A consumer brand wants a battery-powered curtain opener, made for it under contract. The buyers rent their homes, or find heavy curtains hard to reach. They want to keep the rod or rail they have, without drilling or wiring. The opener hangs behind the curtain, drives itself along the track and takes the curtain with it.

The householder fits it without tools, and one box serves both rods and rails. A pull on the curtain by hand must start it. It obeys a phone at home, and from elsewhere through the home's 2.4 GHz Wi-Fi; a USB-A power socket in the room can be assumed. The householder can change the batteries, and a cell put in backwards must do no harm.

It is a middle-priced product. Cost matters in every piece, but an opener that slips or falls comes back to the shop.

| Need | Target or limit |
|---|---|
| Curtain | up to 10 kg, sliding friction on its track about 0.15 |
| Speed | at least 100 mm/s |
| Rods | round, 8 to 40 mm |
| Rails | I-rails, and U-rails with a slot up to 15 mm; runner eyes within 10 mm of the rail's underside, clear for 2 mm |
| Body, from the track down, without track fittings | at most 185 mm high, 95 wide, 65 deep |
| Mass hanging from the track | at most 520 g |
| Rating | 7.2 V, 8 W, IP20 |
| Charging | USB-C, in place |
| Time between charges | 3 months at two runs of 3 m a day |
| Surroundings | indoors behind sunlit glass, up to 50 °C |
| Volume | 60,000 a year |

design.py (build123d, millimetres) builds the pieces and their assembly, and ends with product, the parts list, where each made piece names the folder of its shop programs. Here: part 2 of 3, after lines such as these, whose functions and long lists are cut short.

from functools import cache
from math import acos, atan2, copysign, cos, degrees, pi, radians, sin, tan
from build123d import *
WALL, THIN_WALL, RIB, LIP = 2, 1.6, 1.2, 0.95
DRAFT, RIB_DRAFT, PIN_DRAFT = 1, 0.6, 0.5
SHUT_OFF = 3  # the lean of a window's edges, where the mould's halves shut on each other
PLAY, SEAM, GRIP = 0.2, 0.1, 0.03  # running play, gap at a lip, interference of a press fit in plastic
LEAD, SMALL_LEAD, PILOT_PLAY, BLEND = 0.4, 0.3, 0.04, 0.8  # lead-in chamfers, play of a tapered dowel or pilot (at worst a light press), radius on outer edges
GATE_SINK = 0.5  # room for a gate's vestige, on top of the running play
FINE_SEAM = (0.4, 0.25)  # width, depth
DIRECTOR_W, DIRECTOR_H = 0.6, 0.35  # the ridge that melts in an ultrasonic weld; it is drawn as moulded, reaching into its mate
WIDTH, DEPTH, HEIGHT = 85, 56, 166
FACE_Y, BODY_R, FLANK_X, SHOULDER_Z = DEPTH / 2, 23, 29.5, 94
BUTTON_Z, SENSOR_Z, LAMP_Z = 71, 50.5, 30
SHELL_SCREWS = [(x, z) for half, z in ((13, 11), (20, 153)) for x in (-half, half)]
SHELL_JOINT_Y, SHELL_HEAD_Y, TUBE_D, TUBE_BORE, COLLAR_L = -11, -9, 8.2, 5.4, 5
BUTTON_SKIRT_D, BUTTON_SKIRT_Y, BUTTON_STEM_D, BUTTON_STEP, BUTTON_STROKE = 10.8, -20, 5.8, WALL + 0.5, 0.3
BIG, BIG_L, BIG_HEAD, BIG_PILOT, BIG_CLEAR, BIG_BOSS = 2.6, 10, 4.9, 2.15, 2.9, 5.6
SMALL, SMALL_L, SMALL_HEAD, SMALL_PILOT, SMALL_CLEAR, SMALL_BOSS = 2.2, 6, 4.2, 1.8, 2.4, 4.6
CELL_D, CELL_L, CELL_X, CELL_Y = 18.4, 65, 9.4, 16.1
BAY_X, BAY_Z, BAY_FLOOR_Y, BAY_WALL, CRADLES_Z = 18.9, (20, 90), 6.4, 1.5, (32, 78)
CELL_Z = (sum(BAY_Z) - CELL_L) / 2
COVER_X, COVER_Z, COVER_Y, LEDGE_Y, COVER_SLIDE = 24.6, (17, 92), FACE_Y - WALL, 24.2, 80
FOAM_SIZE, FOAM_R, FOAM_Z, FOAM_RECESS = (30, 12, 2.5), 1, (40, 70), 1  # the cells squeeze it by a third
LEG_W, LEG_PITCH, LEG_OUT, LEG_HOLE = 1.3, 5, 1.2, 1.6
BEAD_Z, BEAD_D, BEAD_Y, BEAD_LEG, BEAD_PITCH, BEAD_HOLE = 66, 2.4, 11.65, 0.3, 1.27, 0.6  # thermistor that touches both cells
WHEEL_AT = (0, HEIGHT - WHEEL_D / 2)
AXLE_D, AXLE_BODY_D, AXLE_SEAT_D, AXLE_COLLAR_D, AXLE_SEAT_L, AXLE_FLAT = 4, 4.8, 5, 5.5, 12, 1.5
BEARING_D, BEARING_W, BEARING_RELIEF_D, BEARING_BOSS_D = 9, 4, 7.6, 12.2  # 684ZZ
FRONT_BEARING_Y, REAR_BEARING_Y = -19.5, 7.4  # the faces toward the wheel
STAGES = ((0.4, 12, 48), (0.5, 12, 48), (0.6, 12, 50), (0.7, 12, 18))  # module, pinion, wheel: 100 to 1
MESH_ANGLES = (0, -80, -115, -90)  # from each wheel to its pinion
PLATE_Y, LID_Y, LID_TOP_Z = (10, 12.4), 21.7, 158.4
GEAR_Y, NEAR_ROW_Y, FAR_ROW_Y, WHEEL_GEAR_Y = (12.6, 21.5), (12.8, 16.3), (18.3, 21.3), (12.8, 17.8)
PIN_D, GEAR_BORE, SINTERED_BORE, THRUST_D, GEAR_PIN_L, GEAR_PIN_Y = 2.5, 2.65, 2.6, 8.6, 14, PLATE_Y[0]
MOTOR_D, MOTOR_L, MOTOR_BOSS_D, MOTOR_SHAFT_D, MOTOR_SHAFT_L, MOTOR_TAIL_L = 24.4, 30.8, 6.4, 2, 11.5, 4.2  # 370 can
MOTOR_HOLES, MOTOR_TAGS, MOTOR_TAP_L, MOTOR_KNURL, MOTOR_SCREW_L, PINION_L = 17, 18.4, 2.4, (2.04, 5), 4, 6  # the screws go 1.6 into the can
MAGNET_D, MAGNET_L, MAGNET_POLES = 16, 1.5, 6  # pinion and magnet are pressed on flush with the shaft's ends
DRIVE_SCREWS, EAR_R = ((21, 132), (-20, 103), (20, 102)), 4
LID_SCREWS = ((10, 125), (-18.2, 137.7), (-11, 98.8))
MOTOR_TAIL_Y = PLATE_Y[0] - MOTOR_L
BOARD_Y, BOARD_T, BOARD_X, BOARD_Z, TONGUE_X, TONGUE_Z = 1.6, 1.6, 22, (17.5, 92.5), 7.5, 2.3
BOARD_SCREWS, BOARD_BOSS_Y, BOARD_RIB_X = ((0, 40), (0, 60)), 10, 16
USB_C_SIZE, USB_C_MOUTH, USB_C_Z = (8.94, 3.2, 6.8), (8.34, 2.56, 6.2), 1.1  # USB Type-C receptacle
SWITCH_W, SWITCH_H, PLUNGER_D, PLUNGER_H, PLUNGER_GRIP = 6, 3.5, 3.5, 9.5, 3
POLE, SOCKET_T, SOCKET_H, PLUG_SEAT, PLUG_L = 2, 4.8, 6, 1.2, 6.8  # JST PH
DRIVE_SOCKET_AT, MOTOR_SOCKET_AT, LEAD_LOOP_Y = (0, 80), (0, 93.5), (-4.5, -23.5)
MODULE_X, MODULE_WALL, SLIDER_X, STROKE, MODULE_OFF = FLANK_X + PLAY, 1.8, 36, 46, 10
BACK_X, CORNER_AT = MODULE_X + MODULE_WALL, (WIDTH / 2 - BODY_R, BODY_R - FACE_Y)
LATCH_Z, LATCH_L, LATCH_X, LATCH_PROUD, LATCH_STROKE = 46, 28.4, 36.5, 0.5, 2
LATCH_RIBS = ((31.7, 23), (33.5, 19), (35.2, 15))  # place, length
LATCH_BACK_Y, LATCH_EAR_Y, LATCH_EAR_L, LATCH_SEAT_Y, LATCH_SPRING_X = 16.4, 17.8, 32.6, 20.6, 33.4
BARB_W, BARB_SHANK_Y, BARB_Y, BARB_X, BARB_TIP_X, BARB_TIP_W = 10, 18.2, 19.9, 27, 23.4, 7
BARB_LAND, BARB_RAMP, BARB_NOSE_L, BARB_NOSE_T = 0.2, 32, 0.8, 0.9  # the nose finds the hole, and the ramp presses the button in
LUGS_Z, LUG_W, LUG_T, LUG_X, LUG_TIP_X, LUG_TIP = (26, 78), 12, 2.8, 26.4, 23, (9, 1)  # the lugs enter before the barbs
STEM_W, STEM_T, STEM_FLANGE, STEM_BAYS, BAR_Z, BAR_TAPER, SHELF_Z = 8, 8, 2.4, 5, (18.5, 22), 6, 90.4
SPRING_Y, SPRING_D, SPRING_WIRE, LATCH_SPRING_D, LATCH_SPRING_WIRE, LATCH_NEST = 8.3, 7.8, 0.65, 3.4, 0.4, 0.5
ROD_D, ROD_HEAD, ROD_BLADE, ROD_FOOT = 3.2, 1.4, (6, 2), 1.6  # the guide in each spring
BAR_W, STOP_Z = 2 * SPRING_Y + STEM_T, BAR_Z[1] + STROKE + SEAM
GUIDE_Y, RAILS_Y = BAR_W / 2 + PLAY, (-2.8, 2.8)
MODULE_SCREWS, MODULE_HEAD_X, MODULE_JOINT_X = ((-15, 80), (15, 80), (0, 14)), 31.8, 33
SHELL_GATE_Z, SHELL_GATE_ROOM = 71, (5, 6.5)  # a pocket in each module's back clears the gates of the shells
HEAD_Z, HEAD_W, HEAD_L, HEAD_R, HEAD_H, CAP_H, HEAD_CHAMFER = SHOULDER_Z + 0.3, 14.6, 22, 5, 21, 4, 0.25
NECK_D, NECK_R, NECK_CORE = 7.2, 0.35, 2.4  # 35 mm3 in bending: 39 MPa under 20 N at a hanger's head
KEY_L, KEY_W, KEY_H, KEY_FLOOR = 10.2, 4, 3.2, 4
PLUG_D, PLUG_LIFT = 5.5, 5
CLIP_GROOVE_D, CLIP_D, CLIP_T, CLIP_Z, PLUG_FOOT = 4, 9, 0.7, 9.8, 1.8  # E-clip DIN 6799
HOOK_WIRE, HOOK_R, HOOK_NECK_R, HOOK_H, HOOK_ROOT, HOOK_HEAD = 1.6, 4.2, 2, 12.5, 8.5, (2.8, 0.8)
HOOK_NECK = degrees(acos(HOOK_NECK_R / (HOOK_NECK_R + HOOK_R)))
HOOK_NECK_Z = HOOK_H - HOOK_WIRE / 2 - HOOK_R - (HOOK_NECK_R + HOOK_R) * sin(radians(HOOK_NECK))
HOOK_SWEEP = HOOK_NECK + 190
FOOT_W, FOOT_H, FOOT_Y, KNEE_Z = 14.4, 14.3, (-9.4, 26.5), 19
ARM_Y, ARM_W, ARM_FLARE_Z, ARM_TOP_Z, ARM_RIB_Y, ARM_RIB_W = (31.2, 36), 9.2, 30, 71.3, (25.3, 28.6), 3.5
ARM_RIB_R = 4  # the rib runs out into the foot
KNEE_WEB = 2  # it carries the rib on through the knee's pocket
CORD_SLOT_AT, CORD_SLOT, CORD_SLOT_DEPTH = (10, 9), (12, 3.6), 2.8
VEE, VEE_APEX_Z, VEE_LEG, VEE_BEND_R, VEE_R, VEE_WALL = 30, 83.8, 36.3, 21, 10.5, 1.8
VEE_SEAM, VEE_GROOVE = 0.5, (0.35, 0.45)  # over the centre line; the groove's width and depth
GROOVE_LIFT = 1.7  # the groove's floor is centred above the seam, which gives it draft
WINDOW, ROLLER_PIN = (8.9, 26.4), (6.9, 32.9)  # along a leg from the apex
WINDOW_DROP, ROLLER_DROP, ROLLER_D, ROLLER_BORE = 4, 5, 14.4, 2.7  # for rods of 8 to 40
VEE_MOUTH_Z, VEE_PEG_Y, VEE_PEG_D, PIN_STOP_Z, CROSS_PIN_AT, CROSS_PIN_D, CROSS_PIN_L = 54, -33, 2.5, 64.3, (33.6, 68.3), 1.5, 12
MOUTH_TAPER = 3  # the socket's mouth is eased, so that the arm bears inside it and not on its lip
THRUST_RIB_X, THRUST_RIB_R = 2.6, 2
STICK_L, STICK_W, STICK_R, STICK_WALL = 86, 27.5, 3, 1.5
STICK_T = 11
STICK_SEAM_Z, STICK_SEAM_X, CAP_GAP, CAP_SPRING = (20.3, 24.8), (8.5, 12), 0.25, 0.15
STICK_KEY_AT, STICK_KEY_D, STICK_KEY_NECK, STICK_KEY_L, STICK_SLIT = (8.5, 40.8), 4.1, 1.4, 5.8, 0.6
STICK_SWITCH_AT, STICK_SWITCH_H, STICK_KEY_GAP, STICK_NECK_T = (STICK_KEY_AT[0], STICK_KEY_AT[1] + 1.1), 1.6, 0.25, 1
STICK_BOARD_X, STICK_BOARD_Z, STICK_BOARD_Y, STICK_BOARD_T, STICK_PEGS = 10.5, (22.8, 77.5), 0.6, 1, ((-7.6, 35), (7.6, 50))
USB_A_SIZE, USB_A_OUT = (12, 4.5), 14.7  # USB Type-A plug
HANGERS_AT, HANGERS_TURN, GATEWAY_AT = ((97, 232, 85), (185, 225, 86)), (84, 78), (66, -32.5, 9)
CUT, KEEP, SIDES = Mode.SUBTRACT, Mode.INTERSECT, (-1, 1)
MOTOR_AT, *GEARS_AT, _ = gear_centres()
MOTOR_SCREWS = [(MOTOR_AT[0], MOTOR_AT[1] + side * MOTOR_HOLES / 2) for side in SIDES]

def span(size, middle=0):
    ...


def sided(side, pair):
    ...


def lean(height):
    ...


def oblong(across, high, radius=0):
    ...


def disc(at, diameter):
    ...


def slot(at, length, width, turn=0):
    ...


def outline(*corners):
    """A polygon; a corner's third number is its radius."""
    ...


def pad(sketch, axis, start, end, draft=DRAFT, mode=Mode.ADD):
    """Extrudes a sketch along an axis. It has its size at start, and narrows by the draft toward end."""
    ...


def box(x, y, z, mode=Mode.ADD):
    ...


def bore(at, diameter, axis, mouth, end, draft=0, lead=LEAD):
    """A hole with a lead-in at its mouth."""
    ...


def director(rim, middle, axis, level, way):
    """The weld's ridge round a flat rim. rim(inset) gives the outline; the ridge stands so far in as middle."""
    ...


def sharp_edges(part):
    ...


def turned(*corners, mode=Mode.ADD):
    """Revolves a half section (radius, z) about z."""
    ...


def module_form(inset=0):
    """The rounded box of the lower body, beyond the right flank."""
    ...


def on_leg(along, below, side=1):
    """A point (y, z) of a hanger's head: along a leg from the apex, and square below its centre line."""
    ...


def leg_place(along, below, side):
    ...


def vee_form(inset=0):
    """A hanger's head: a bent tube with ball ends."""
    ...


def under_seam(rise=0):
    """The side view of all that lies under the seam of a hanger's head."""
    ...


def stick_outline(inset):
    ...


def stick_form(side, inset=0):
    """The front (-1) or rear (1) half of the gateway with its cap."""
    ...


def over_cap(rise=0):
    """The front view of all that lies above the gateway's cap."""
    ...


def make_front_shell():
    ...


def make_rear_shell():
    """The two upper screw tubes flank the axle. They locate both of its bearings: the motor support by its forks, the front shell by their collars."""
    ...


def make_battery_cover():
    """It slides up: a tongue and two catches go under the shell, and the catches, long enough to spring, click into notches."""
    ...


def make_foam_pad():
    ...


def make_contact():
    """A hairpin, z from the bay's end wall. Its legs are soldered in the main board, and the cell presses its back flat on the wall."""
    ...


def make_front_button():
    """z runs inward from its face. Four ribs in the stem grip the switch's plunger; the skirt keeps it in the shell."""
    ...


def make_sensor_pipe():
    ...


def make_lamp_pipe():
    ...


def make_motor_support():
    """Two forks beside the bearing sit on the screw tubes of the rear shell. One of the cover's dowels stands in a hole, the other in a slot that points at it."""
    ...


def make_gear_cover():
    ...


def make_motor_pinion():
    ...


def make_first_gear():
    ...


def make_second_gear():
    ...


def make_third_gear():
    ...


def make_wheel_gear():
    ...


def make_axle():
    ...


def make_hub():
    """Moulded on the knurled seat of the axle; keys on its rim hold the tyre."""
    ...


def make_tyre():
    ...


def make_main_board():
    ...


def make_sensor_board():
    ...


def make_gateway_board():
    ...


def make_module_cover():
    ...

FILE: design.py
def make_module_back():
    rail_x, rib_x, rib_y = SLIDER_X - STEM_T / 2 - PLAY, SLIDER_X + STEM_T / 2, GUIDE_Y + RIB + PLAY
    with BuildPart() as back:
        box((MODULE_X, BACK_X), span(DEPTH), (0, HEIGHT))
        for side in SIDES:
            boss_z = span(SMALL_BOSS + 0.8, MODULE_SCREWS[0][1])
            for run in ((BAR_Z[0] - 1, boss_z[0]), (boss_z[1], SHELF_Z + 1)):
                pad(oblong(sided(side, (GUIDE_Y, rib_y)), run), "x", BACK_X, rib_x, RIB_DRAFT)
            pad(oblong(sided(side, (STEM_W / 2 + PLAY, rib_y)), (SHELF_Z, SHELF_Z + THIN_WALL - SEAM)), "x", BACK_X, rib_x, RIB_DRAFT)
            pad(oblong(sided(side, (rib_y - LATCH_NEST, rib_y + 1)), span(LATCH_SPRING_D + PLAY, LATCH_Z)), "x", BACK_X, WIDTH, -RIB_DRAFT, CUT)  # the latch spring's seat
            for end in SIDES:
                ear_stop = [LATCH_Z + end * (LATCH_L / 2 + reach) for reach in (0.4, 4)]
                pad(oblong(sided(side, (LATCH_EAR_Y + 0.02, LATCH_EAR_Y + RIB + PLAY)), ear_stop), "x", BACK_X, BACK_X + 3, 0)
        pad(oblong(span(2 * rib_y), (BAR_Z[0] - THIN_WALL, BAR_Z[0])), "x", BACK_X, SLIDER_X + 1, RIB_DRAFT)
        for side in SIDES:  # notches that keep the guides from turning
            for width, reach in ((ROD_BLADE[1] + SEAM, ROD_BLADE[0]), (ROD_D + PLAY, ROD_D)):
                pad(oblong(span(width, side * SPRING_Y), span(2 * WALL, BAR_Z[0])), "x", SLIDER_X - reach / 2 - SEAM, WIDTH, -RIB_DRAFT, CUT)
        for y in RAILS_Y:
            pad(oblong(span(RIB, y), (BAR_Z[0] - 1, SHELF_Z + 1)), "x", BACK_X, rail_x, 0)
        for at in MODULE_SCREWS:
            pad(disc(at, SMALL_HEAD + 2.8), "x", BACK_X, MODULE_JOINT_X, 0)
        add(module_form(MODULE_WALL + SEAM), mode=KEEP)
        pad(oblong(span(STEM_W + PLAY), (SHELF_Z, SHOULDER_Z - SEAM)), "x", MODULE_X, rail_x, DRAFT)
        pad(oblong(span(SHELL_GATE_ROOM[0]), span(SHELL_GATE_ROOM[1], SHELL_GATE_Z), 1), "x", MODULE_X, MODULE_X + GATE_SINK, SHUT_OFF, CUT)
        for z in LUGS_Z:
            pad(oblong(span(LUG_W), span(LUG_T, z), 0.8), "x", MODULE_X, LUG_X)
            loft([Plane.YZ.offset(LUG_X) * oblong(span(LUG_W - 0.2), span(LUG_T - 0.2, z), 0.7), Plane.YZ.offset(LUG_TIP_X) * oblong(span(LUG_TIP[0]), span(LUG_TIP[1], z), 0.3)])
        for side in SIDES:
            box((FLANK_X, BACK_X), sided(side, (rib_y + PLAY, DEPTH)), span(LATCH_L + 2 * PLAY, LATCH_Z), CUT)
        for at in MODULE_SCREWS:
            pad(disc(at, SMALL_HEAD + 0.4), "x", FLANK_X, MODULE_HEAD_X, 0, CUT)
            pad(disc(at, SMALL_CLEAR), "x", FLANK_X, MODULE_JOINT_X, 0, CUT)
    return back.part


def make_slider():
    """An H section with its flanges across the track's pull; a round neck with two lugs carries the head."""
    top, key_z, neck, web = HEAD_Z - SEAM, HEAD_Z + KEY_FLOOR + 0.15, NECK_D / 2, WALL / 2
    key_top, bay = key_z + KEY_H, (top - BAR_Z[1]) / STEM_BAYS
    with BuildPart() as slider:
        pad(slot((0, 0), BAR_W, STEM_T, 90), "z", *BAR_Z[::-1], BAR_TAPER)
        flank = [(STEM_T / 2 - lean(abs(y)), y) for y in (-STEM_W / 2, 0, STEM_W / 2)]
        pad(outline(*flank, *((-x, -y) for x, y in flank)), "z", BAR_Z[1], top, 0)
        pad(disc((0, 0), NECK_D), "z", top, key_top, 0)
        fillet(slider.edges().filter_by(GeomType.CIRCLE).filter_by_position(Axis.Z, top - SEAM, top + SEAM), NECK_R)
        chamfer(slider.edges().group_by(Axis.Z)[-1], LEAD)
        with BuildPart():
            turned((0, key_z - 1), (neck, key_z - 1), (neck, key_z, 0.3), (KEY_L / 2, key_z), (KEY_L / 2, key_top - LEAD), (KEY_L / 2 - LEAD, key_top), (0, key_top))
            box(span(2 * KEY_L), span(KEY_W), (top, key_top), KEEP)
        for side in SIDES:
            for k in range(STEM_BAYS):
                low = BAR_Z[1] + k * bay
                pad(oblong(span(STEM_T - 2 * STEM_FLANGE), (low + 0.5, low + bay - 1.2), 0.8), "y", side * STEM_W / 2, side * web, mode=CUT)
            pad(oblong(span(NECK_CORE), (top + 1, key_top - THIN_WALL), 0.8), "y", side * STEM_W / 2, side * web, mode=CUT)
            pad(rod_keyhole(side), "z", *BAR_Z, 0, CUT)
    return slider.part


def rod_keyhole(side):
    length, width = ROD_BLADE
    return disc((0, side * SPRING_Y), ROD_D + 1.5 * PLAY) + oblong(span(width + 1.5 * PLAY), sided(side, (SPRING_Y - length / 2 - PLAY, BAR_W)))


def make_spring_guide():
    """It goes down through its spring and the crossbar, and a quarter turn hooks its foot under: slider and springs are then one unit.
    The blade under its head ends the stroke."""
    (length, width), head_z, foot_z = ROD_BLADE, SHELF_Z - ROD_HEAD, BAR_Z[0] - SEAM
    rod, blade, sole = ROD_D / 2, length / 2, foot_z - ROD_FOOT
    with BuildPart() as guide:
        for low, high, lead in ((sole, foot_z, 2 * LEAD), (STOP_Z, head_z, LEAD)):
            turned((0, low), (blade - lead, low), (blade, low + lead), (blade, high), (0, high))
        box(span(2 * length), span(width), (0, SHELF_Z), KEEP)
        turned((0, sole), (rod - LEAD, sole), (rod, sole + LEAD), (rod, head_z), (SPRING_D / 2, head_z), (SPRING_D / 2, SHELF_Z - LEAD), (SPRING_D / 2 - LEAD, SHELF_Z), (0, SHELF_Z))
    return guide.part


def make_latch_button():
    """The front one of the right module, z from its middle."""
    inner_x, back = MODULE_X + SEAM, -LATCH_BACK_Y
    face_d, (low, high) = 2 * (BODY_R + LATCH_PROUD), span(LATCH_L)
    crest_x, knee_x = BARB_X - BARB_LAND, BARB_TIP_X + BARB_NOSE_L
    lead_in = [(BARB_TIP_X, back - BARB_NOSE_T), (knee_x, (crest_x - knee_x) * tan(radians(BARB_RAMP)) - BARB_Y), (crest_x, -BARB_Y)]
    with BuildPart() as button:
        pad(outline((inner_x, low), (LATCH_X, low, 2), (LATCH_X, high, 2), (inner_x, high)), "y", back, -FACE_Y, RIB_DRAFT)
        pad(disc(CORNER_AT, face_d), "z", -LATCH_L, LATCH_L, 0, KEEP)
        with BuildPart():
            for x, length in LATCH_RIBS:
                pad(slot((x, 0), length + 0.3, 1.2, 90), "y", back - 2, -FACE_Y, DRAFT)
            pad(disc(CORNER_AT, face_d + 0.9), "z", -LATCH_L, LATCH_L, 0, KEEP)
        box((BACK_X + SEAM, LATCH_X - 2.1), (back, -LATCH_EAR_Y), span(LATCH_EAR_L))
        with BuildPart():
            barb = [(inner_x + 1, back), (BARB_TIP_X, back), *lead_in, (BARB_X, -BARB_Y), (BARB_X, -BARB_SHANK_Y), (inner_x + 1, -BARB_SHANK_Y)]
            pad(outline(*barb), "z", *span(BARB_W), 0)
            for end in SIDES:
                pad(outline((BARB_TIP_X, end * BARB_TIP_W / 2), (crest_x, end * BARB_W / 2), (BARB_TIP_X, end * BARB_W / 2)), "y", 0, -FACE_Y, 0, CUT)
        with BuildPart(mode=CUT):
            for end in SIDES:
                pad(oblong((inner_x + 1.3, LATCH_X - 1.3), sided(end, (3.2, high - 1.4)), 0.8), "y", back, -FACE_Y)
            pad(disc(CORNER_AT, face_d - 2 * THIN_WALL), "z", -LATCH_L, LATCH_L, 0, KEEP)
        pad(disc((LATCH_SPRING_X, 0), LATCH_SPRING_D + 0.4), "y", back, -LATCH_SEAT_Y, mode=CUT)
    return button.part


def coil(outer, wire, length):
    with BuildPart() as spring:
        Cylinder(outer / 2, length, align=(Align.CENTER, Align.CENTER, Align.MIN))
        Hole(outer / 2 - wire)
    return spring.part


SPRING_L, LATCH_SPRING_L = SHELF_Z - ROD_HEAD - BAR_Z[1], LATCH_SEAT_Y + LATCH_NEST - (GUIDE_Y + RIB + PLAY)


def make_slider_spring():
    return coil(SPRING_D, SPRING_WIRE, SPRING_L)


def make_latch_spring():
    return coil(LATCH_SPRING_D, LATCH_SPRING_WIRE, LATCH_SPRING_L)


# ---- Hook heads, about the slider's axis, z from the sole


def head_outline(inset=0):
    return oblong(span(HEAD_W - 2 * inset), span(HEAD_L - 2 * inset), HEAD_R - inset)


def keyhole(stop_top):
    """A bore for the slider's neck, with two slots for its lugs; two posts stop these after a quarter turn."""
    edge = KEY_W / 2 + SEAM
    for side in SIDES:
        pad(oblong(sided(side, (edge, HEAD_W / 2 - 1)), sided(side, (edge, KEY_L / 2))), "z", KEY_FLOOR, stop_top, RIB_DRAFT)
    bore((0, 0), NECK_D + PLAY, "z", 0, stop_top)
    pad(oblong(span(2 * edge), span(KEY_L + 2 * PLAY), 0.4), "z", 0, KEY_FLOOR, 0, CUT)


def make_hook_head():
    rim = HEAD_H - CAP_H
    with BuildPart() as head:
        pad(head_outline(SEAM), "z", rim, 0, RIB_DRAFT)
        chamfer(head.edges().group_by(Axis.Z)[-1] + head.edges().group_by(Axis.Z)[0], HEAD_CHAMFER)
        with BuildPart(mode=CUT):
            pad(head_outline(WALL - SEAM), "z", rim, WALL, RIB_DRAFT)
            pad(oblong(span(2 * HEAD_W), span(KEY_L + 3)), "z", WALL, KEY_FLOOR, mode=CUT)
        keyhole(CLIP_Z - 1)
        add(director(head_outline, (WALL + HEAD_CHAMFER) / 2, "z", rim, 1))
    return head.part


def make_head_cap():
    rim, collar = HEAD_H - CAP_H, CLIP_Z + CLIP_T + PLUG_LIFT
    with BuildPart() as cap:
        pad(head_outline(), "z", rim, HEAD_H)
        fillet(cap.edges().group_by(Axis.Z)[-1], 0.6)
        pad(head_outline(WALL - SEAM / 2), "z", rim, rim - 1.5)
        pad(head_outline(WALL + 1.1), "z", rim - 1.5, HEAD_H - WALL, mode=CUT)
        pad(oblong(span(CLIP_D + PLAY), span(PLUG_D + 3)), "z", HEAD_H - WALL, collar)
        pad(disc((0, 0), PLUG_D + 1.5 * PLAY), "z", collar, HEAD_H, 0, CUT)
    return cap.part


@cache
def make_hook():
    """z from the top of its plug."""
    with BuildPart() as hook:
        with BuildLine(Plane.YZ) as path:
            shank = Line((0, -HOOK_ROOT), (0, HOOK_NECK_Z))
            neck = JernArc((0, HOOK_NECK_Z), (0, 1), HOOK_NECK_R, -HOOK_NECK)
            JernArc(neck @ 1, neck % 1, HOOK_R, HOOK_SWEEP)
        with BuildSketch(Plane.XY.offset(-HOOK_ROOT)):
            Circle(HOOK_WIRE / 2)
        sweep(path=path.line)
        pad(disc((0, 0), HOOK_HEAD[0]), "z", -HOOK_ROOT, HOOK_HEAD[1] - HOOK_ROOT, 0)
    return hook.part


def plug_form():
    """It goes through the cap from above, and takes an E-clip in its groove."""
    shank, groove, low = PLUG_D / 2, CLIP_GROOVE_D / 2, CLIP_Z - HEAD_H
    sole, high = low - PLUG_FOOT, low + CLIP_T + 0.05
    with BuildPart() as plug:
        turned((0, sole), (shank - 0.4, sole), (shank, sole + 0.4), (shank, low), (groove, low), (groove, high), (shank, high), (shank, 0, 0.5), (0, 0))
    return plug.part


def make_hook_plug():
    with BuildPart() as plug:
        add(plug_form())
        add(make_hook(), mode=CUT)
    return plug.part


# ---- Rod hangers


def knee_pocket():
    """It cores the knee out from below, on both sides of a web; its roof runs out through the heel."""
    (front, back), wall_y = ARM_Y, FOOT_Y[1] - 2.5
    with BuildPart() as pocket:
        pad(outline((wall_y, -1), (back + 1, -1), (back, KNEE_Z - 1), (front + 1, KNEE_Z - 1), (front - 1.2, FOOT_H + 0.5), (wall_y + 0.2, FOOT_H - WALL)), "x", *span(FOOT_W), 0)
        pad(oblong(span(FOOT_W - 4.4), (0, 2 * back)), "z", -1, ARM_FLARE_Z, mode=KEEP)
        pad(oblong(span(KNEE_WEB), (0, 2 * back)), "z", -1, ARM_FLARE_Z, -RIB_DRAFT, CUT)
    return pocket.part


def pin_hole(outer):
    """The cross pin slips through it from the arm's outer side; the play leaves it only the pull to carry."""
    with BuildPart() as hole:
        pad(disc(CROSS_PIN_AT, CROSS_PIN_D + PLAY), "x", -outer * ARM_W / 2, outer * FOOT_W, -PIN_DRAFT)
    return hole.part


@cache
def make_left_arm():
    (front, back), (toe, heel), top = ARM_Y, FOOT_Y, ARM_TOP_Z
    half_widths = [(FOOT_W / 2, 0), (FOOT_W / 2 - lean(KNEE_Z + 2), KNEE_Z + 2, 10), (ARM_W / 2, ARM_FLARE_Z, 10), (ARM_W / 2 - lean(top - ARM_FLARE_Z), top)]
    with BuildPart() as arm:
        side_view = [(toe - 1, 0), (heel, 0, 4), (back, KNEE_Z, 3), (back - lean(top - KNEE_Z), top), (front + lean(top - FOOT_H), top), (front, FOOT_H, 7), (toe - 1, FOOT_H)]
        pad(outline(*side_view), "x", *span(2 * FOOT_W), 0)
        pad(outline(*half_widths, *((-x, *rest) for x, *rest in half_widths[::-1])), "y", 2 * toe, 2 * back, 0, KEEP)
        pad(oblong(span(FOOT_W), (toe, 2 * back), HEAD_R), "z", 0, top, RIB_DRAFT, KEEP)
        fillet([e for e in sharp_edges(arm.part) if e.center().Z < top - SEAM], BLEND)
        with BuildPart() as web:
            run_out = [(ARM_RIB_Y[0], FOOT_H - SEAM, ARM_RIB_R), (ARM_RIB_Y[0] - ARM_RIB_R, FOOT_H - SEAM), (ARM_RIB_Y[0] - ARM_RIB_R, FOOT_H - 1)]
            rib = [*run_out, (front + 1, FOOT_H - 1), (front + 1, top), (ARM_RIB_Y[1] + lean(top - VEE_MOUTH_Z), top), (ARM_RIB_Y[1], VEE_MOUTH_Z)]
            pad(outline(*rib), "x", *span(FOOT_W), 0)
            pad(oblong(span(ARM_RIB_W), (0, 2 * back)), "z", FOOT_H - 1, top, RIB_DRAFT, KEEP)
            fillet([e for e in web.edges() if e.center().Y < front and e.length > FOOT_H], BLEND)
        pad(oblong(span(FOOT_W - 3.2), span(-2 * (toe + 1.8)), HEAD_R - 1.7), "z", FOOT_H, KEY_FLOOR, RIB_DRAFT, CUT)
        pad(oblong(span(FOOT_W - 3.6), (-toe, heel - 4.3), 1), "z", FOOT_H, WALL, RIB_DRAFT, CUT)
        add(knee_pocket(), mode=CUT)
        keyhole(KEY_FLOOR + KEY_H + 1)
        pad(slot(CORD_SLOT_AT, *CORD_SLOT), "x", -FOOT_W, CORD_SLOT_DEPTH - FOOT_W / 2, 0, CUT)
        chamfer(arm.edges().group_by(Axis.Z)[-1], LEAD + SEAM)
        add(pin_hole(-1), mode=CUT)
    return arm.part


def make_right_arm():
    with BuildPart() as arm:
        add(make_left_arm())
        mirror(about=Plane.YZ, mode=Mode.REPLACE)
    return arm.part


def roller_window(side):
    near, far = WINDOW
    return outline((*on_leg(near, WINDOW_DROP, side), 0.6), (*on_leg(far, WINDOW_DROP, side), 0.6), on_leg(far, 2 * VEE_R, side), (side * 0.8, on_leg(near, (near * cos(radians(VEE)) - 0.8) / sin(radians(VEE)))[1]))


def under_pins():
    """The side view of all that lies under the axes of the rollers."""
    apex = (0, VEE_APEX_Z - ROLLER_DROP / cos(radians(VEE)))
    return outline(on_leg(2 * VEE_LEG, ROLLER_DROP, -1), on_leg(2 * VEE_LEG, ROLLER_DROP), apex)


PIN_STOPS_Y = on_leg(ROLLER_PIN[0], ROLLER_DROP + PIN_D / 2)[0], on_leg(ROLLER_PIN[1], ROLLER_DROP - PIN_D / 2)[0] - 0.05
INNER_POST_Y = PIN_STOPS_Y[0] - 0.9, on_leg(WINDOW[0] + 0.15, ROLLER_DROP)[0]

def pin_bed(side):
    with BuildPart() as bed:
        with Locations(leg_place(sum(ROLLER_PIN) / 2, ROLLER_DROP, side)):
            Cylinder(PIN_D / 2 + 0.02, 2 * VEE_LEG)
        box(span(VEE_R), sided(side, PIN_STOPS_Y), (0, HEIGHT), KEEP)
    return bed.part


def arm_socket(grow, top, rib_top, mode, draft=RIB_DRAFT):
    """The arm's T section where it enters the head; the corners follow its blends."""
    front, back = ARM_Y[0] + lean(VEE_MOUTH_Z - FOOT_H), ARM_Y[1] - lean(VEE_MOUTH_Z - KNEE_Z)
    width, rib = ARM_W - 2 * lean(VEE_MOUTH_Z - ARM_FLARE_Z), ARM_RIB_W - 2 * lean(VEE_MOUTH_Z - FOOT_H + 1)
    pad(oblong(span(width + 2 * grow), (front - grow, back + grow), BLEND + grow), "z", VEE_MOUTH_Z, top, draft, mode)
    pad(oblong(span(rib + 2 * grow), (ARM_RIB_Y[1] - grow, back), BLEND), "z", VEE_MOUTH_Z, rib_top, draft, mode)


def vee_director():
    """The weld's ridge on the rim of a hanger's bottom: along both sides, and round both ends."""
    middle, (y, z) = VEE_R - (VEE_WALL + VEE_GROOVE[1]) / 2, on_leg(VEE_LEG, 0)
    section = [(middle - DIRECTOR_W / 2, -PLAY), (middle + DIRECTOR_W / 2, -PLAY), (middle + DIRECTOR_W / 2, 0), (middle, DIRECTOR_H), (middle - DIRECTOR_W / 2, 0)]
    with BuildPart() as ridge:
        with BuildLine(Plane.YZ) as seam:
            FilletPolyline([(across, high + VEE_SEAM) for across, high in ((-2 * y, z), (-y, z), (0, VEE_APEX_Z), (y, z), (2 * y, z))], radius=VEE_BEND_R)
        sweep(Pos(0, -2 * y, z + VEE_SEAM) * (Plane.XZ * outline(*section)), seam.line)
        box(span(WIDTH), span(2 * y), (0, HEIGHT), KEEP)
        mirror(about=Plane.YZ)
        revolve(Pos(0, y, z + VEE_SEAM) * Rot(0, 0, 40) * (Plane.XZ * outline(*section)), Axis((0, y, 0), (0, 0, 1)), 100)
        mirror(about=Plane.XZ)
    return ridge.part


def make_hanger_bottom():
    inner_y, outer_y = on_leg(WINDOW[0] + 2, ROLLER_DROP)[0], on_leg(WINDOW[1] + 1.8, ROLLER_DROP)[0]
    peg_top = on_leg(VEE_LEG, 0)[1]
    with BuildPart() as bottom:
        add(vee_form())
        add(vee_form(VEE_WALL), mode=CUT)
        pad(under_seam(), "x", *span(3 * VEE_R), 0, KEEP)
        with BuildPart(mode=CUT):  # the seam round its free end is a groove in one moulding
            box(span(FINE_SEAM[0]), (-2 * VEE_LEG, -outer_y), (0, HEIGHT))
            add(vee_form(FINE_SEAM[1]), mode=CUT)
        with BuildPart():
            for side in SIDES:
                pad(oblong(span(3 * VEE_R), sided(side, (INNER_POST_Y[0], inner_y))), "z", VEE_APEX_Z - 2 * VEE_R, VEE_APEX_Z, RIB_DRAFT)
                pad(oblong(span(3 * VEE_R), sided(side, (outer_y - 7, outer_y))), "z", VEE_MOUTH_Z, VEE_APEX_Z, RIB_DRAFT)
            pad(under_pins(), "x", *span(3 * VEE_R), 0, KEEP)
            pad(oblong(span(3 * RIB), (-PIN_STOPS_Y[1] - 0.05, VEE_PEG_Y)), "z", PIN_STOP_Z, VEE_MOUTH_Z, -RIB_DRAFT)
            pad(disc((0, VEE_PEG_Y), 5.2), "z", peg_top, VEE_MOUTH_Z, -RIB_DRAFT)
            arm_socket(THIN_WALL, CROSS_PIN_AT[1], PIN_STOP_Z, Mode.ADD)
            add(vee_form(VEE_WALL / 2), mode=KEEP)
        for side in SIDES:
            for way in SIDES:
                pad(roller_window(side), "x", 0, way * (VEE_R + 1), -DRAFT, CUT)
        add([pin_bed(side) for side in SIDES], mode=CUT)
        arm_socket(0.06, ARM_TOP_Z, ARM_TOP_Z, CUT)
        arm_socket(SMALL_LEAD, PIN_STOP_Z, PIN_STOP_Z, CUT, MOUTH_TAPER)
        pad(disc(CROSS_PIN_AT, CROSS_PIN_D), "x", *span(CROSS_PIN_L + 1), 0, CUT)
        bore((0, VEE_PEG_Y), VEE_PEG_D + SEAM, "z", peg_top, peg_top - 7.5)
        add(vee_director())
    return bottom.part


def thrust_walls():
    """The arm's tip bears on two walls in a hanger's top. A rib braces each against the post, and arches over the tip."""
    low, roof, end = CROSS_PIN_AT[1] + SMALL_LEAD, ARM_TOP_Z + THRUST_RIB_R, VEE_LEG + VEE_R
    front = ARM_Y[0] + lean(low - FOOT_H)
    arch = [(front - SMALL_LEAD, low), (front + lean(SMALL_LEAD), low + SMALL_LEAD), (front + lean(roof - low), roof, THRUST_RIB_R), (2 * end, roof), (2 * end, low)]
    with BuildPart() as walls:
        for side in SIDES:
            pad(oblong(sided(side, (THRUST_RIB_X, VEE_R)), (front - THIN_WALL, front)), "z", low, VEE_APEX_Z, -RIB_DRAFT)
            pad(oblong(span(THIN_WALL, side * THRUST_RIB_X), (PIN_STOPS_Y[1] - 1, end)), "z", low, VEE_APEX_Z, -RIB_DRAFT)
        pad(outline(*arch), "x", *span(3 * VEE_R), 0, CUT)
    return walls.part


def make_hanger_top():
    roller_top_y = on_leg(WINDOW[1], ROLLER_DROP - ROLLER_D / 2)[0]
    with BuildPart() as top:
        add(vee_form())
        add(vee_form(VEE_WALL), mode=CUT)
        pad(under_seam(), "x", *span(3 * VEE_R), 0, CUT)
        with BuildPart(mode=CUT):  # the seam's groove
            pad(under_seam(VEE_GROOVE[0]), "x", *span(3 * VEE_R), 0)
            add(Pos(0, 0, GROOVE_LIFT) * vee_form(VEE_GROOVE[1]), mode=CUT)
        with BuildPart():
            for side in SIDES:
                pad(oblong(span(7), sided(side, INNER_POST_Y)), "z", VEE_APEX_Z - VEE_R, HEIGHT, -RIB_DRAFT)
                pad(oblong(span(7), sided(side, (roller_top_y, PIN_STOPS_Y[1] - 0.3))), "z", VEE_MOUTH_Z + 7, HEIGHT, -RIB_DRAFT)
            pad(under_pins(), "x", *span(3 * VEE_R), 0, CUT)
            for side in SIDES:  # cheeks that keep the cross pin in
                pad(oblong(sided(side, (CROSS_PIN_L / 2 + PLAY, VEE_R)), span(RIB + PLAY, CROSS_PIN_AT[0])), "z", CROSS_PIN_AT[1] - CROSS_PIN_D / 2, HEIGHT, -RIB_DRAFT)
            pad(disc((0, VEE_PEG_Y), VEE_PEG_D), "z", on_leg(VEE_LEG, 0)[1] - 3, HEIGHT, -PIN_DRAFT)
            pad(oblong(span(RIB), ARM_Y), "z", ARM_TOP_Z + 0.05, HEIGHT, -RIB_DRAFT)
            add(thrust_walls())
            add(vee_form(VEE_WALL / 2), mode=KEEP)
        add([pin_bed(side) for side in SIDES], mode=CUT)
    return top.part


def make_roller():
    rim, bore, half = ROLLER_D / 2, ROLLER_BORE / 2, (WINDOW[1] - WINDOW[0]) / 2 - 0.6
    side = [(bore + lean(half), half + 0.35), (bore + 1.4, half + 0.35), (bore + 1.55, 0.9), (rim - 1.75, 0.9), (rim - 1.6, half), (rim - 0.12, half, 0.5)]
    with BuildPart() as roller:
        turned((bore, 0), *side, (rim, 0), *((r, -z, *rest) for r, z, *rest in side[::-1]))
    return roller.part


# ---- Gateway


@cache
def stick_half(side, inset=0):
    with BuildPart() as half:
        add(stick_form(side, inset))
        pad(over_cap(1.4 * inset + SEAM), "y", 0, side * STICK_T, mode=KEEP)
    return half.part


def plug_notch(side):
    with BuildPart() as notch:
        box(span(USB_A_SIZE[0] + PLAY), (0, side * (USB_A_SIZE[1] + PLAY) / 2), (STICK_SEAM_Z[0], STICK_BOARD_Z[0] + 1))
    return notch.part


def stick_shell(side):
    add(stick_half(side))
    add([stick_half(side, STICK_WALL), plug_notch(side)], mode=CUT)


def key_outline(grow, longer=0):
    x, z = STICK_KEY_AT
    with BuildSketch() as key:
        add(disc(STICK_KEY_AT, STICK_KEY_D + 2 * grow))
        add(oblong(span(STICK_KEY_NECK + 2 * grow, x), (z - STICK_KEY_L - longer, z)))
    return key.sketch


def make_gateway_front():
    """A slit frees the pairing key, which bends at its thinned neck; a post behind it presses the switch."""
    inside, (key_x, key_z) = STICK_WALL - STICK_T / 2, STICK_KEY_AT
    with BuildPart() as shell:
        stick_shell(-1)
        with BuildPart(mode=CUT):
            pad(key_outline(STICK_SLIT), "y", inside + 1, -STICK_T, 0)
            pad(key_outline(0, 1), "y", inside + 1, -STICK_T, 0, CUT)
        neck = oblong(span(STICK_KEY_NECK + STICK_SLIT, key_x), (key_z - STICK_KEY_L - 1, key_z - STICK_KEY_D / 4))
        pad(neck, "y", inside + 1, STICK_NECK_T - STICK_T / 2, mode=CUT)
        pad(disc(STICK_SWITCH_AT, 1.6), "y", STICK_BOARD_Y - STICK_SWITCH_H - STICK_KEY_GAP, inside, -DRAFT)
        for at in STICK_PEGS:
            pad(disc(at, 4.2), "y", STICK_BOARD_Y, inside, -DRAFT)
            pad(disc(at, 2.05), "y", STICK_BOARD_Y, inside, 0, CUT)
    return shell.part


def make_gateway_back():
    inside, bed = STICK_T / 2 - STICK_WALL, STICK_BOARD_Y + STICK_BOARD_T
    with BuildPart() as shell:
        stick_shell(1)
        with BuildPart():
            add(director(stick_outline, STICK_WALL / 2, "y", 0, -1))
            box(span(2 * STICK_W), span(STICK_T), (STICK_SEAM_Z[1] + 1, STICK_L), KEEP)
        for at in STICK_PEGS:
            pad(disc(at, 3.4), "y", bed, inside, -DRAFT)
            pad(disc(at, 2), "y", bed, STICK_BOARD_Y - 2, 0)
        for z in (STICK_SWITCH_AT[1], STICK_BOARD_Z[1] - 12):
            pad(oblong(span(2 * STICK_BOARD_X - 1), span(RIB, z)), "y", bed, inside, -DRAFT)
    return shell.part


def cap_room():
    mouth, half = STICK_SEAM_Z[1] + 1, STICK_W / 2 - STICK_WALL
    with BuildPart() as room:
        pad(oblong(span(2 * half), span(STICK_T - 2 * STICK_WALL + PLAY), 2), "z", mouth, 0, RIB_DRAFT)
        pad(disc((0, STICK_W / 2 + 0.8), 2 * half) + oblong(span(2 * STICK_W), (STICK_W / 2 - 0.5, STICK_L)), "y", *span(2 * STICK_T), 0, KEEP)
    return room.part


def make_gateway_cap():
    with BuildPart() as cap:
        for side in SIDES:
            add(stick_form(side))
        pad(over_cap(-CAP_GAP), "y", *span(2 * STICK_T), 0, CUT)
        with BuildPart(mode=CUT):
            add(cap_room())
            for side in SIDES:  # four ribs grip the plug
                for x in SIDES:
                    grip, tip = side * (USB_A_SIZE[1] / 2 - CAP_SPRING), STICK_SEAM_Z[0] - 1
                    ramp = [(grip - side * lean(13), 0), (grip + side * lean(4), tip - 2), (side * STICK_T / 2, tip), (side * STICK_T / 2, 0)]
                    with BuildPart(mode=CUT):
                        pad(outline(*ramp), "x", *span(STICK_W), 0)
                        pad(oblong(span(RIB + 0.3, 3.5 * x), span(2 * STICK_T)), "z", 0, tip, RIB_DRAFT, KEEP)
    return cap.part


# ---- Bought parts


def make_screw(diameter, head, length, machine=False):
    """Pan head with a cross recess: ISO 7045, or thread-forming for plastics."""
    radius, height = diameter / 2, (0.8 if machine else 0.83) * diameter
    point_r, point_l = (0.77 * radius, 0.12 * diameter) if machine else (0.2 * radius, 0.8 * diameter)
    with BuildPart() as screw:
        turned((0, -length), (point_r, -length), (radius, point_l - length), (radius, 0), (head / 2, 0), (head / 2, height, 0.42 * height), (0, height))
        for across, along in ((0.2, 1), (1, 0.2)):
            box(span(across * diameter), span(along * diameter), (0.45 * height, height), CUT)
    return screw.part


def make_pin(diameter, length):
    with BuildPart() as pin:
        pad(disc((0, 0), diameter), "z", 0, length, 0)
        chamfer(pin.edges().filter_by(GeomType.CIRCLE), diameter / 10)
    return pin.part


def make_thermistor():
    """A bead on two legs, z from the back of the board."""
    height = BEAD_Y - BOARD_Y - BOARD_T
    with BuildPart() as thermistor:
        with Locations((0, 0, height)):
            Sphere(BEAD_D / 2)
        for x in span(BEAD_PITCH):
            pad(disc((x, 0), BEAD_LEG), "z", -BOARD_T - LEG_OUT, height, 0)
    return thermistor.part


def make_ring(outer, bore, length):
    with BuildPart() as ring:
        pad(disc((0, 0), outer), "z", 0, length, 0)
        Hole(bore / 2)
    return ring.part


def make_clip():
    with BuildPart() as clip:
        add(make_ring(CLIP_D, CLIP_GROOVE_D, CLIP_T))
        box((0, CLIP_D), span(0.8 * CLIP_GROOVE_D), (0, CLIP_T), CUT)
    return clip.part


def make_bearing_outer():
    with BuildPart() as ring:
        turned((3.7, 0), (BEARING_D / 2, 0), (BEARING_D / 2, BEARING_W), (3.7, BEARING_W), (3.7, BEARING_W - 0.3), (2.85, BEARING_W - 0.3), (2.85, 0.3), (3.7, 0.3))
    return ring.part


def make_cell():
    radius = CELL_D / 2
    with BuildPart() as cell:
        turned((0, 0), (radius - 0.4, 0), (radius, 0.5), (radius, CELL_L - 1.7), (radius - 0.4, CELL_L - 1.2), (3.3, CELL_L - 1.2), (3.3, CELL_L), (0, CELL_L))
    return cell.part


def make_motor():
    """z from its mounting face toward its tail."""
    with BuildPart() as motor:
        pad(disc((0, 0), MOTOR_D), "z", 0, MOTOR_L, 0)
        fillet(motor.edges().group_by(Axis.Z)[0], 1)
        pad(disc((0, 0), MOTOR_BOSS_D), "z", -1.7, MOTOR_L + 1.2, 0)
        for side in SIDES:
            box(span(0.5, side * MOTOR_TAGS / 2), span(1.6), (MOTOR_L, MOTOR_L + 2.5))
            pad(disc((0, side * MOTOR_HOLES / 2), 3), "z", 0, MOTOR_TAP_L, 0, CUT)
        pad(disc((0, 0), MOTOR_SHAFT_D + 0.08), "z", -MOTOR_L, 2 * MOTOR_L, 0, CUT)
    return motor.part


def make_motor_shaft():
    with BuildPart() as shaft:
        pad(disc((0, 0), MOTOR_SHAFT_D), "z", -MOTOR_SHAFT_L, MOTOR_L + MOTOR_TAIL_L, 0)
        pad(disc((0, 0), MOTOR_KNURL[0]), "z", -MOTOR_SHAFT_L, MOTOR_KNURL[1] - MOTOR_SHAFT_L, 0)
        chamfer(shaft.edges().group_by(Axis.Z)[0] + shaft.edges().group_by(Axis.Z)[-1], 0.2)
    return shaft.part


def make_switch():
    with BuildPart() as switch:
        box(span(SWITCH_W), span(SWITCH_W), (0, SWITCH_H))
        pad(disc((0, 0), PLUNGER_D + SEAM), "z", 1 - BUTTON_STROKE, SWITCH_H, 0, CUT)
    return switch.part


def make_plunger():
    with BuildPart() as plunger:
        pad(disc((0, 0), PLUNGER_D), "z", 1, PLUNGER_H, 0)
        chamfer(plunger.edges().group_by(Axis.Z)[-1], 0.2)
    return plunger.part


def make_socket(poles):
    """A keyed JST PH header; the plug enters from +z."""
    width = POLE * poles + 1.9
    with BuildPart() as socket:
        box(span(width + 2), span(SOCKET_T), (0, SOCKET_H))
        box(span(width), span(SOCKET_T - 1.2), (PLUG_SEAT, SOCKET_H), CUT)
        box(span(POLE + PLAY), (0, SOCKET_T), (PLUG_SEAT + 1, SOCKET_H), CUT)
    return socket.part


def make_plug(poles):
    width, end = POLE * poles + 1.9, PLUG_SEAT + PLUG_L
    with BuildPart() as plug:
        box(span(width + GRIP), span(SOCKET_T - 1.2 + GRIP), (PLUG_SEAT, end))
        box(span(width + 1.6), span(SOCKET_T - 0.6), (end - 1, end))
        box(span(POLE), (0, SOCKET_T / 2 - SEAM), (PLUG_SEAT + 1.5, end))
    return plug.part


def make_usb_socket():
    with BuildPart() as socket:
        pad(slot((0, 0), *USB_C_SIZE[:2]), "z", 0, USB_C_SIZE[2], 0)
        pad(slot((0, 0), *USB_C_MOUTH[:2]), "z", 0, USB_C_MOUTH[2], 0, CUT)
        box(span(6.7), span(0.7), (1.7, USB_C_MOUTH[2]))
    return socket.part


def make_usb_plug():
    """z from the edge of its board."""
    width, thickness = USB_A_SIZE
    with BuildPart() as plug:
        pad(oblong(span(width), span(thickness), 0.5), "z", -USB_A_OUT, 0, 0)
        box(span(width), (-thickness / 2 + 0.5, STICK_BOARD_Y), (0, 4.5))
        box(span(width - 0.6), (0.3 - thickness / 2, 0), (-USB_A_OUT, 9 - USB_A_OUT), CUT)
    return plug.part


# ---- Places


def facing_front(at, y=0, turn=0):
    """Lays a piece's z toward the front, with its origin at (x, z) and y."""
    return Pos(at[0], y, at[1]) * Rot(90, 0, 0) * Rot(0, 0, turn)


def facing_back(at, y):
    return Pos(at[0], y, at[1]) * Rot(-90, 0, 0)


def gear_turns():
    """Turns motor pinion and gears so that their teeth meet the gaps of the next."""
    turns = [0]
    for (_, pinion, wheel), angle in zip(STAGES[::-1], MESH_ANGLES[::-1]):
        turns.insert(0, (angle + 180 + 180 / pinion - (turns[0] - angle) * wheel / pinion) % 360)
    return turns


MOTOR_TURN, *GEAR_TURNS, _ = gear_turns()
MODULES = [Rot(0, 0, 180), Location()]  # left, right
HEADS = [Pos(side * SLIDER_X, 0, HEAD_Z) for side in SIDES]
LATCHES = [module * Pos(0, 0, LATCH_Z) * Rot(turn, 0, 0) for module in MODULES for turn in (0, 180)]
HANGERS = [Pos(*at) * Rot(0, 0, turn) for at, turn in zip(HANGERS_AT, HANGERS_TURN)]
ROLLERS = [hanger * leg_place(sum(WINDOW) / 2, ROLLER_DROP, side) for hanger in HANGERS for side in SIDES]
GATEWAY = Pos(*GATEWAY_AT)
CONTACTS = [Pos(side * CELL_X, 0, z) * Rot(0, turn, 0) for z, turn in zip(BAY_Z, (0, 180)) for side in SIDES]
MOTOR_SOCKET = facing_back(MOTOR_SOCKET_AT, MOTOR_TAIL_Y)
DRIVE_SOCKET = facing_front(DRIVE_SOCKET_AT, BOARD_Y)

if __name__ == "__main__":
    big_screw, small_screw = make_screw(BIG, BIG_HEAD, BIG_L), make_screw(SMALL, SMALL_HEAD, SMALL_L)
    motor_screw, gear_pin = make_screw(3, 5.6, MOTOR_SCREW_L, machine=True), make_pin(PIN_D, GEAR_PIN_L)
    bearing_outer, bearing_inner = make_bearing_outer(), make_ring(5.6, AXLE_D, BEARING_W)
    bearings = [facing_front(WHEEL_AT, FRONT_BEARING_Y), facing_back(WHEEL_AT, REAR_BEARING_Y)]
    cell, contact, foam_pad, drive_plug = make_cell(), make_contact(), make_foam_pad(), make_plug(6)
    module_cover, module_back, slider, latch_button = make_module_cover(), make_module_back(), make_slider(), make_latch_button()
    slider_spring, spring_guide, latch_spring = make_slider_spring(), make_spring_guide(), make_latch_spring()
    hook_head, head_cap, hook, hook_plug, clip = make_hook_head(), make_head_cap(), make_hook(), make_hook_plug(), make_clip()
    hanger_top, hanger_bottom, roller = make_hanger_top(), make_hanger_bottom(), make_roller()
    roller_pin, cross_pin = make_pin(PIN_D, ROLLER_PIN[1] - ROLLER_PIN[0]), make_pin(CROSS_PIN_D, CROSS_PIN_L)

    assembly = Compound(children=[
        Location() * make_rear_shell(),  # Rear shell-1
        Location() * make_front_shell(),  # Front shell-1
        *[facing_back(at, SHELL_HEAD_Y) * big_screw for at in SHELL_SCREWS],  # Shell screw
        facing_back((0, BUTTON_Z), -FACE_Y) * make_front_button(),  # Front button-1
        facing_back((0, SENSOR_Z), -FACE_Y) * make_sensor_pipe(),  # Sensor light pipe-1
        facing_back((0, LAMP_Z), -FACE_Y) * make_lamp_pipe(),  # Lamp light pipe-1
        Location() * make_battery_cover(),  # Battery cover-1
        *[facing_front((0, z), COVER_Y + FOAM_RECESS) * foam_pad for z in FOAM_Z],  # Foam pad
        Pos(CELL_X, CELL_Y, CELL_Z) * cell,  # Cell-1
        Pos(-CELL_X, CELL_Y, CELL_Z + CELL_L) * Rot(180, 0, 0) * cell,  # Cell-2
        *[place * contact for place in CONTACTS],  # Battery contact
        Location() * make_motor_support(),  # Motor support-1
        *[facing_front(at, PLATE_Y[0]) * big_screw for at in DRIVE_SCREWS],  # Drive screw
        Location() * make_gear_cover(),  # Gear cover-1
        *[facing_back(at, LID_Y + THIN_WALL) * small_screw for at in LID_SCREWS],  # Gear cover screw
        facing_front(MOTOR_AT, PLATE_Y[0]) * make_motor(),  # Motor-1
        facing_front(MOTOR_AT, PLATE_Y[0]) * make_motor_shaft(),  # Motor shaft-1
        *[facing_back(at, PLATE_Y[1]) * motor_screw for at in MOTOR_SCREWS],  # Motor screw
        facing_front(MOTOR_AT, GEAR_Y[1], MOTOR_TURN) * make_motor_pinion(),  # Motor pinion-1
        facing_front(MOTOR_AT, MOTOR_TAIL_Y - MOTOR_TAIL_L + MAGNET_L) * make_ring(MAGNET_D, MOTOR_SHAFT_D - GRIP, MAGNET_L),  # Magnet ring-1
        *[facing_back(at, GEAR_PIN_Y) * gear_pin for at in GEARS_AT],  # Gear pin
        facing_front(GEARS_AT[0], 0, GEAR_TURNS[0]) * make_first_gear(),  # First gear-1
        facing_front(GEARS_AT[1], 0, GEAR_TURNS[1]) * make_second_gear(),  # Second gear-1
        facing_front(GEARS_AT[2], 0, GEAR_TURNS[2]) * make_third_gear(),  # Third gear-1
        facing_front(WHEEL_AT) * make_wheel_gear(),  # Wheel gear-1
        facing_front(WHEEL_AT) * make_axle(),  # Axle-1
        facing_front(WHEEL_AT) * make_hub(),  # Wheel hub-1
        facing_front(WHEEL_AT) * make_tyre(),  # Tyre-1
        *[place * bearing_outer for place in bearings],  # Bearing outer ring
        *[place * bearing_inner for place in bearings],  # Bearing inner ring
        facing_front((0, 0), MOTOR_TAIL_Y) * make_sensor_board(),  # Sensor board-1
        facing_front((0, 0), BOARD_Y + BOARD_T) * make_main_board(),  # Main board-1
        *[facing_front(at, BOARD_Y) * small_screw for at in BOARD_SCREWS],  # Board screw
        facing_front((0, BUTTON_Z), BOARD_Y) * make_switch(),  # Switch-1
        facing_front((0, BUTTON_Z), BOARD_Y) * make_plunger(),  # Switch plunger-1
        Pos(0, BOARD_Y - USB_C_SIZE[1] / 2, USB_C_Z) * make_usb_socket(),  # USB-C socket-1
        MOTOR_SOCKET * make_socket(6),  # Motor socket-1
        DRIVE_SOCKET * make_socket(6),  # Drive socket-1
        facing_back((0, BEAD_Z), BOARD_Y + BOARD_T) * make_thermistor(),  # Cell thermistor-1
        *[place * drive_plug for place in (MOTOR_SOCKET, DRIVE_SOCKET)],  # Drive plug
        *[place * module_back for place in MODULES],  # Module back
        *[place * module_cover for place in MODULES],  # Module cover
        *[place * Pos(MODULE_HEAD_X, y, z) * Rot(0, -90, 0) * small_screw for place in MODULES for y, z in MODULE_SCREWS],  # Module screw
        *[Pos(side * SLIDER_X, 0, 0) * slider for side in SIDES],  # Slider
        *[Pos(side * SLIDER_X, y * SPRING_Y, BAR_Z[1]) * slider_spring for side in SIDES for y in SIDES],  # Slider spring
        *[Pos(side * SLIDER_X, y * SPRING_Y, 0) * spring_guide for side in SIDES for y in SIDES],  # Spring guide
        *[place * latch_button for place in LATCHES],  # Latch button
        *[place * facing_back((LATCH_SPRING_X, 0), -LATCH_SEAT_Y) * latch_spring for place in LATCHES],  # Latch spring
        *[place * hook_head for place in HEADS],  # Hook head
        *[place * head_cap for place in HEADS],  # Head cap
        *[place * Pos(0, 0, HEAD_H) * hook_plug for place in HEADS],  # Hook plug
        *[place * Pos(0, 0, HEAD_H) * hook for place in HEADS],  # Hook
        *[place * Pos(0, 0, CLIP_Z) * Rot(0, 0, 45) * clip for place in HEADS],  # Hook clip
        HANGERS[0] * make_left_arm(),  # Left hanger arm-1
        HANGERS[1] * make_right_arm(),  # Right hanger arm-1
        *[place * hanger_bottom for place in HANGERS],  # Hanger bottom
        *[place * hanger_top for place in HANGERS],  # Hanger top
        *[place * Pos(-CROSS_PIN_L / 2, *CROSS_PIN_AT) * Rot(0, 90, 0) * cross_pin for place in HANGERS],  # Cross pin
        *[place * roller for place in ROLLERS],  # Roller
        *[place * leg_place(ROLLER_PIN[0], ROLLER_DROP, side) * roller_pin for place in HANGERS for side in SIDES],  # Roller pin
        GATEWAY * make_gateway_back(),  # Gateway back-1
        GATEWAY * make_gateway_front(),  # Gateway front-1
        GATEWAY * make_gateway_cap(),  # Gateway cap-1
        GATEWAY * facing_front((0, 0), STICK_BOARD_Y + STICK_BOARD_T) * make_gateway_board(),  # Gateway board-1
        GATEWAY * Pos(0, 0, STICK_BOARD_Z[0]) * make_usb_plug(),  # USB-A plug-1
    ])

    def made(folder, material="ABS", finish="#f4f4f2 plastic", **more):
        return {"folder": folder, "material": material, "finish": finish, **more}

    def bought(name, material, finish, grams, **more):
        return {"bought": name, "material": material, "finish": finish, "grams": grams, **more}

    def copies(name, count):
        return [f"{name}-{k}" for k in range(1, count + 1)]

    def point(place, *at):
        return list((place * Pos(*at)).position)

    def way(place, *along):
        return list((place * Pos(*along)).position - place.position)

    def put(names, along=None, travel=40, **more):
        return {"put": names.split(", ") if isinstance(names, str) else names, **({"from": along, "travel": travel} if along else {}), **more}

    def wire(colour, *points):
        return {"d": 1, "finish": f"{colour} plastic", "through": [["body", at, along] for at, along in points]}

    def pole(socket, k, poles):
        return point(socket, POLE * (k - (poles - 1) / 2), 0, PLUG_SEAT + PLUG_L)

    def drive_wire(colour, k):
        """It lies in an S, 50 long between plugs that stand 15 apart."""
        start, end = pole(MOTOR_SOCKET, k, 6), pole(DRIVE_SOCKET, k, 6)
        loops = [([start[0], y, start[2] + share * (end[2] - start[2])], along)
                 for y, share, along in ((LEAD_LOOP_Y[0], 0.25, DOWN), (sum(LEAD_LOOP_Y) / 2, 0.5, FRONT), (LEAD_LOOP_Y[1], 0.75, DOWN))]
        return wire(colour, (start, BACK), *loops, (end, BACK))

    LEFT, RIGHT, FRONT, BACK, DOWN, UP = [-1, 0, 0], [1, 0, 0], [0, -1, 0], [0, 1, 0], [0, 0, -1], [0, 0, 1]
    HANDS = [(1, "left", -1), (2, "right", 1)]
    ARMS = ["Left hanger arm-1", "Right hanger arm-1"]
    TRAIN = [("motor", "Motor pinion-1"), ("first gear", "First gear-1"), ("second gear", "Second gear-1"), ("third gear", "Third gear-1"), ("wheel", "Wheel gear-1")]
    MOTOR = "370 DC motor 7.2 V 8 W, 8500 rpm, with knurled shaft and tail shaft"
    SWITCH = "tact switch 6 x 6 x 9.5"
    latches = [(2 * n - 1 + k, f"{hand} {place} latch", hand, inward) for n, hand, side in HANDS
               for k, (place, inward) in enumerate((("front", 1), ("rear", -1))[::side])]

    def pinched(hand):
        return {f"Latch button-{k}": [0, inward * LATCH_STROKE, 0] for k, _, of, inward in latches if of == hand}

    product = {
        "name": "Curtain robot with rod hangers and USB gateway",
        "yearly": 60000,
        "pieces": {
            "Front shell": made("front_shell"),
            "Rear shell": made("rear_shell"),
            "Battery cover": made("battery_cover"),
            "Front button": made("front_button"),
            "Sensor light pipe": made("sensor_pipe", "PC", "#1c1c20 plastic"),  # smoke tinted
            "Lamp light pipe": made("lamp_pipe", "PC", "#1c1c20 plastic"),  # smoke tinted

            "Foam pad": made("foam_pad", "foam", "black foam"),
            "Battery contact": made("contact", "phosphor bronze", "nickel", flexible=True),
            "Motor support": made("motor_support", "PA6-GF30", "dark grey plastic"),
            "Gear cover": made("gear_cover", "PA6-GF30", "dark grey plastic"),
            "Motor pinion": made("motor_pinion", "brass C360", "brass"),
            "First gear": made("first_gear", "PA6", "#e2d9bc plastic"),
            "Second gear": made("second_gear", "acetal (POM)", "#efe9d8 plastic"),
            "Third gear": made("third_gear", "sintered steel", "steel"),
            "Wheel gear": made("wheel_gear", "sintered steel", "steel"),
            "Axle": made("axle", "cold-heading steel C10C", "blackened steel"),
            "Wheel hub": made("hub", "PA6"),
            "Tyre": made("tyre", "TPU", "#ececea plastic"),
            "Main board": made("main_board", "FR4", "green"),
            "Sensor board": made("sensor_board", "FR4", "green"),
            "Module cover": made("module_cover"),
            "Module back": made("module_back"),
            "Slider": made("slider", "PA6-GF30"),
            "Slider spring": made("slider_spring", "spring steel", "steel"),
            "Spring guide": made("spring_guide", "acetal (POM)"),
            "Latch button": made("latch_button"),
            "Latch spring": made("latch_spring", "spring steel", "steel"),
            "Hook head": made("hook_head"),
            "Head cap": made("head_cap"),
            "Hook plug": made("hook_plug", "acetal (POM)"),
            "Hook": made("hook", "stainless spring steel 301", "stainless steel"),
            "Left hanger arm": made("left_arm", "PA6-GF30"),
            "Right hanger arm": made("right_arm", "PA6-GF30"),
            "Hanger bottom": made("hanger_bottom"),
            "Hanger top": made("hanger_top"),
            "Roller": made("roller", "acetal (POM)", "#e6e6e4 plastic"),
            "Gateway front": made("gateway_front", finish="#e9e9e6 plastic"),
            "Gateway back": made("gateway_back", finish="#e9e9e6 plastic"),
            "Gateway cap": made("gateway_cap", finish="#e9e9e6 plastic", flexible=True),  # its wide walls spring apart over the plug
            "Gateway board": made("gateway_board", "FR4", "green"),
            **{name: {"bought": f"TAPPING {BIG}x{BIG_L}"} for name in ("Shell screw", "Drive screw")},
            **{name: {"bought": f"TAPPING {SMALL}x{SMALL_L}"} for name in ("Gear cover screw", "Board screw", "Module screw")},
            "Motor screw": {"bought": f"ISO7045 M3x{MOTOR_SCREW_L}"},  # set with thread locker
            "Gear pin": {"bought": "ISO2338 2.5x14"},
            "Roller pin": {"bought": "ISO2338 2.5x26"},
            "Hook clip": {"bought": "DIN6799 4"},
            "Cross pin": {"bought": "ISO2338 1.5x12"},
            "Bearing outer ring": {"bought": "BEARING 684"},
            "Bearing inner ring": {"bought": "BEARING 684"},
            "Cell": {"bought": "CELL 18650", "finish": "#7a5fc0 plastic", "grams": 45},  # lithium-ion, 3.6 V 2000 mAh
            "Motor": bought(MOTOR, "steel", "zinc steel", 54, threads=[
                {"male": False, "d": 3, "pitch": 0.5, "from": [0, side * MOTOR_HOLES / 2, 0], "to": [0, side * MOTOR_HOLES / 2, MOTOR_TAP_L]} for side in SIDES]),
            "Motor shaft": bought(MOTOR, "steel", "steel", 1.1),
            "Magnet ring": bought(f"push-on encoder magnet 16 x 2 x 1.5, plastic-bonded, {MAGNET_POLES} poles", "ferrite", "black plastic", 1.1),
            "Switch": bought(SWITCH, "PA6", "black plastic", 0.3),
            "Switch plunger": bought(SWITCH, "PA6", "black plastic", 0.1),
            "USB-C socket": bought("USB-C receptacle, 6 pins, 3 A", "stainless steel 304", "nickel", 0.7),
            "USB-A plug": bought("USB-A plug for boards", "steel", "nickel", 2.2),
            "Motor socket": bought("JST B6B-PH-K header 2 A", "PA6", "#f0ead6 plastic", 0.3),
            "Drive socket": bought("JST B6B-PH-SM4 header 2 A", "PA6", "#f0ead6 plastic", 0.5),
            "Drive plug": bought("JST PHR-6 plug 2 A", "PA6", "white plastic", 0.4),
            "Cell thermistor": bought("NTC bead thermistor 10k, MF52", "epoxy", "black plastic", 0.02),
        },
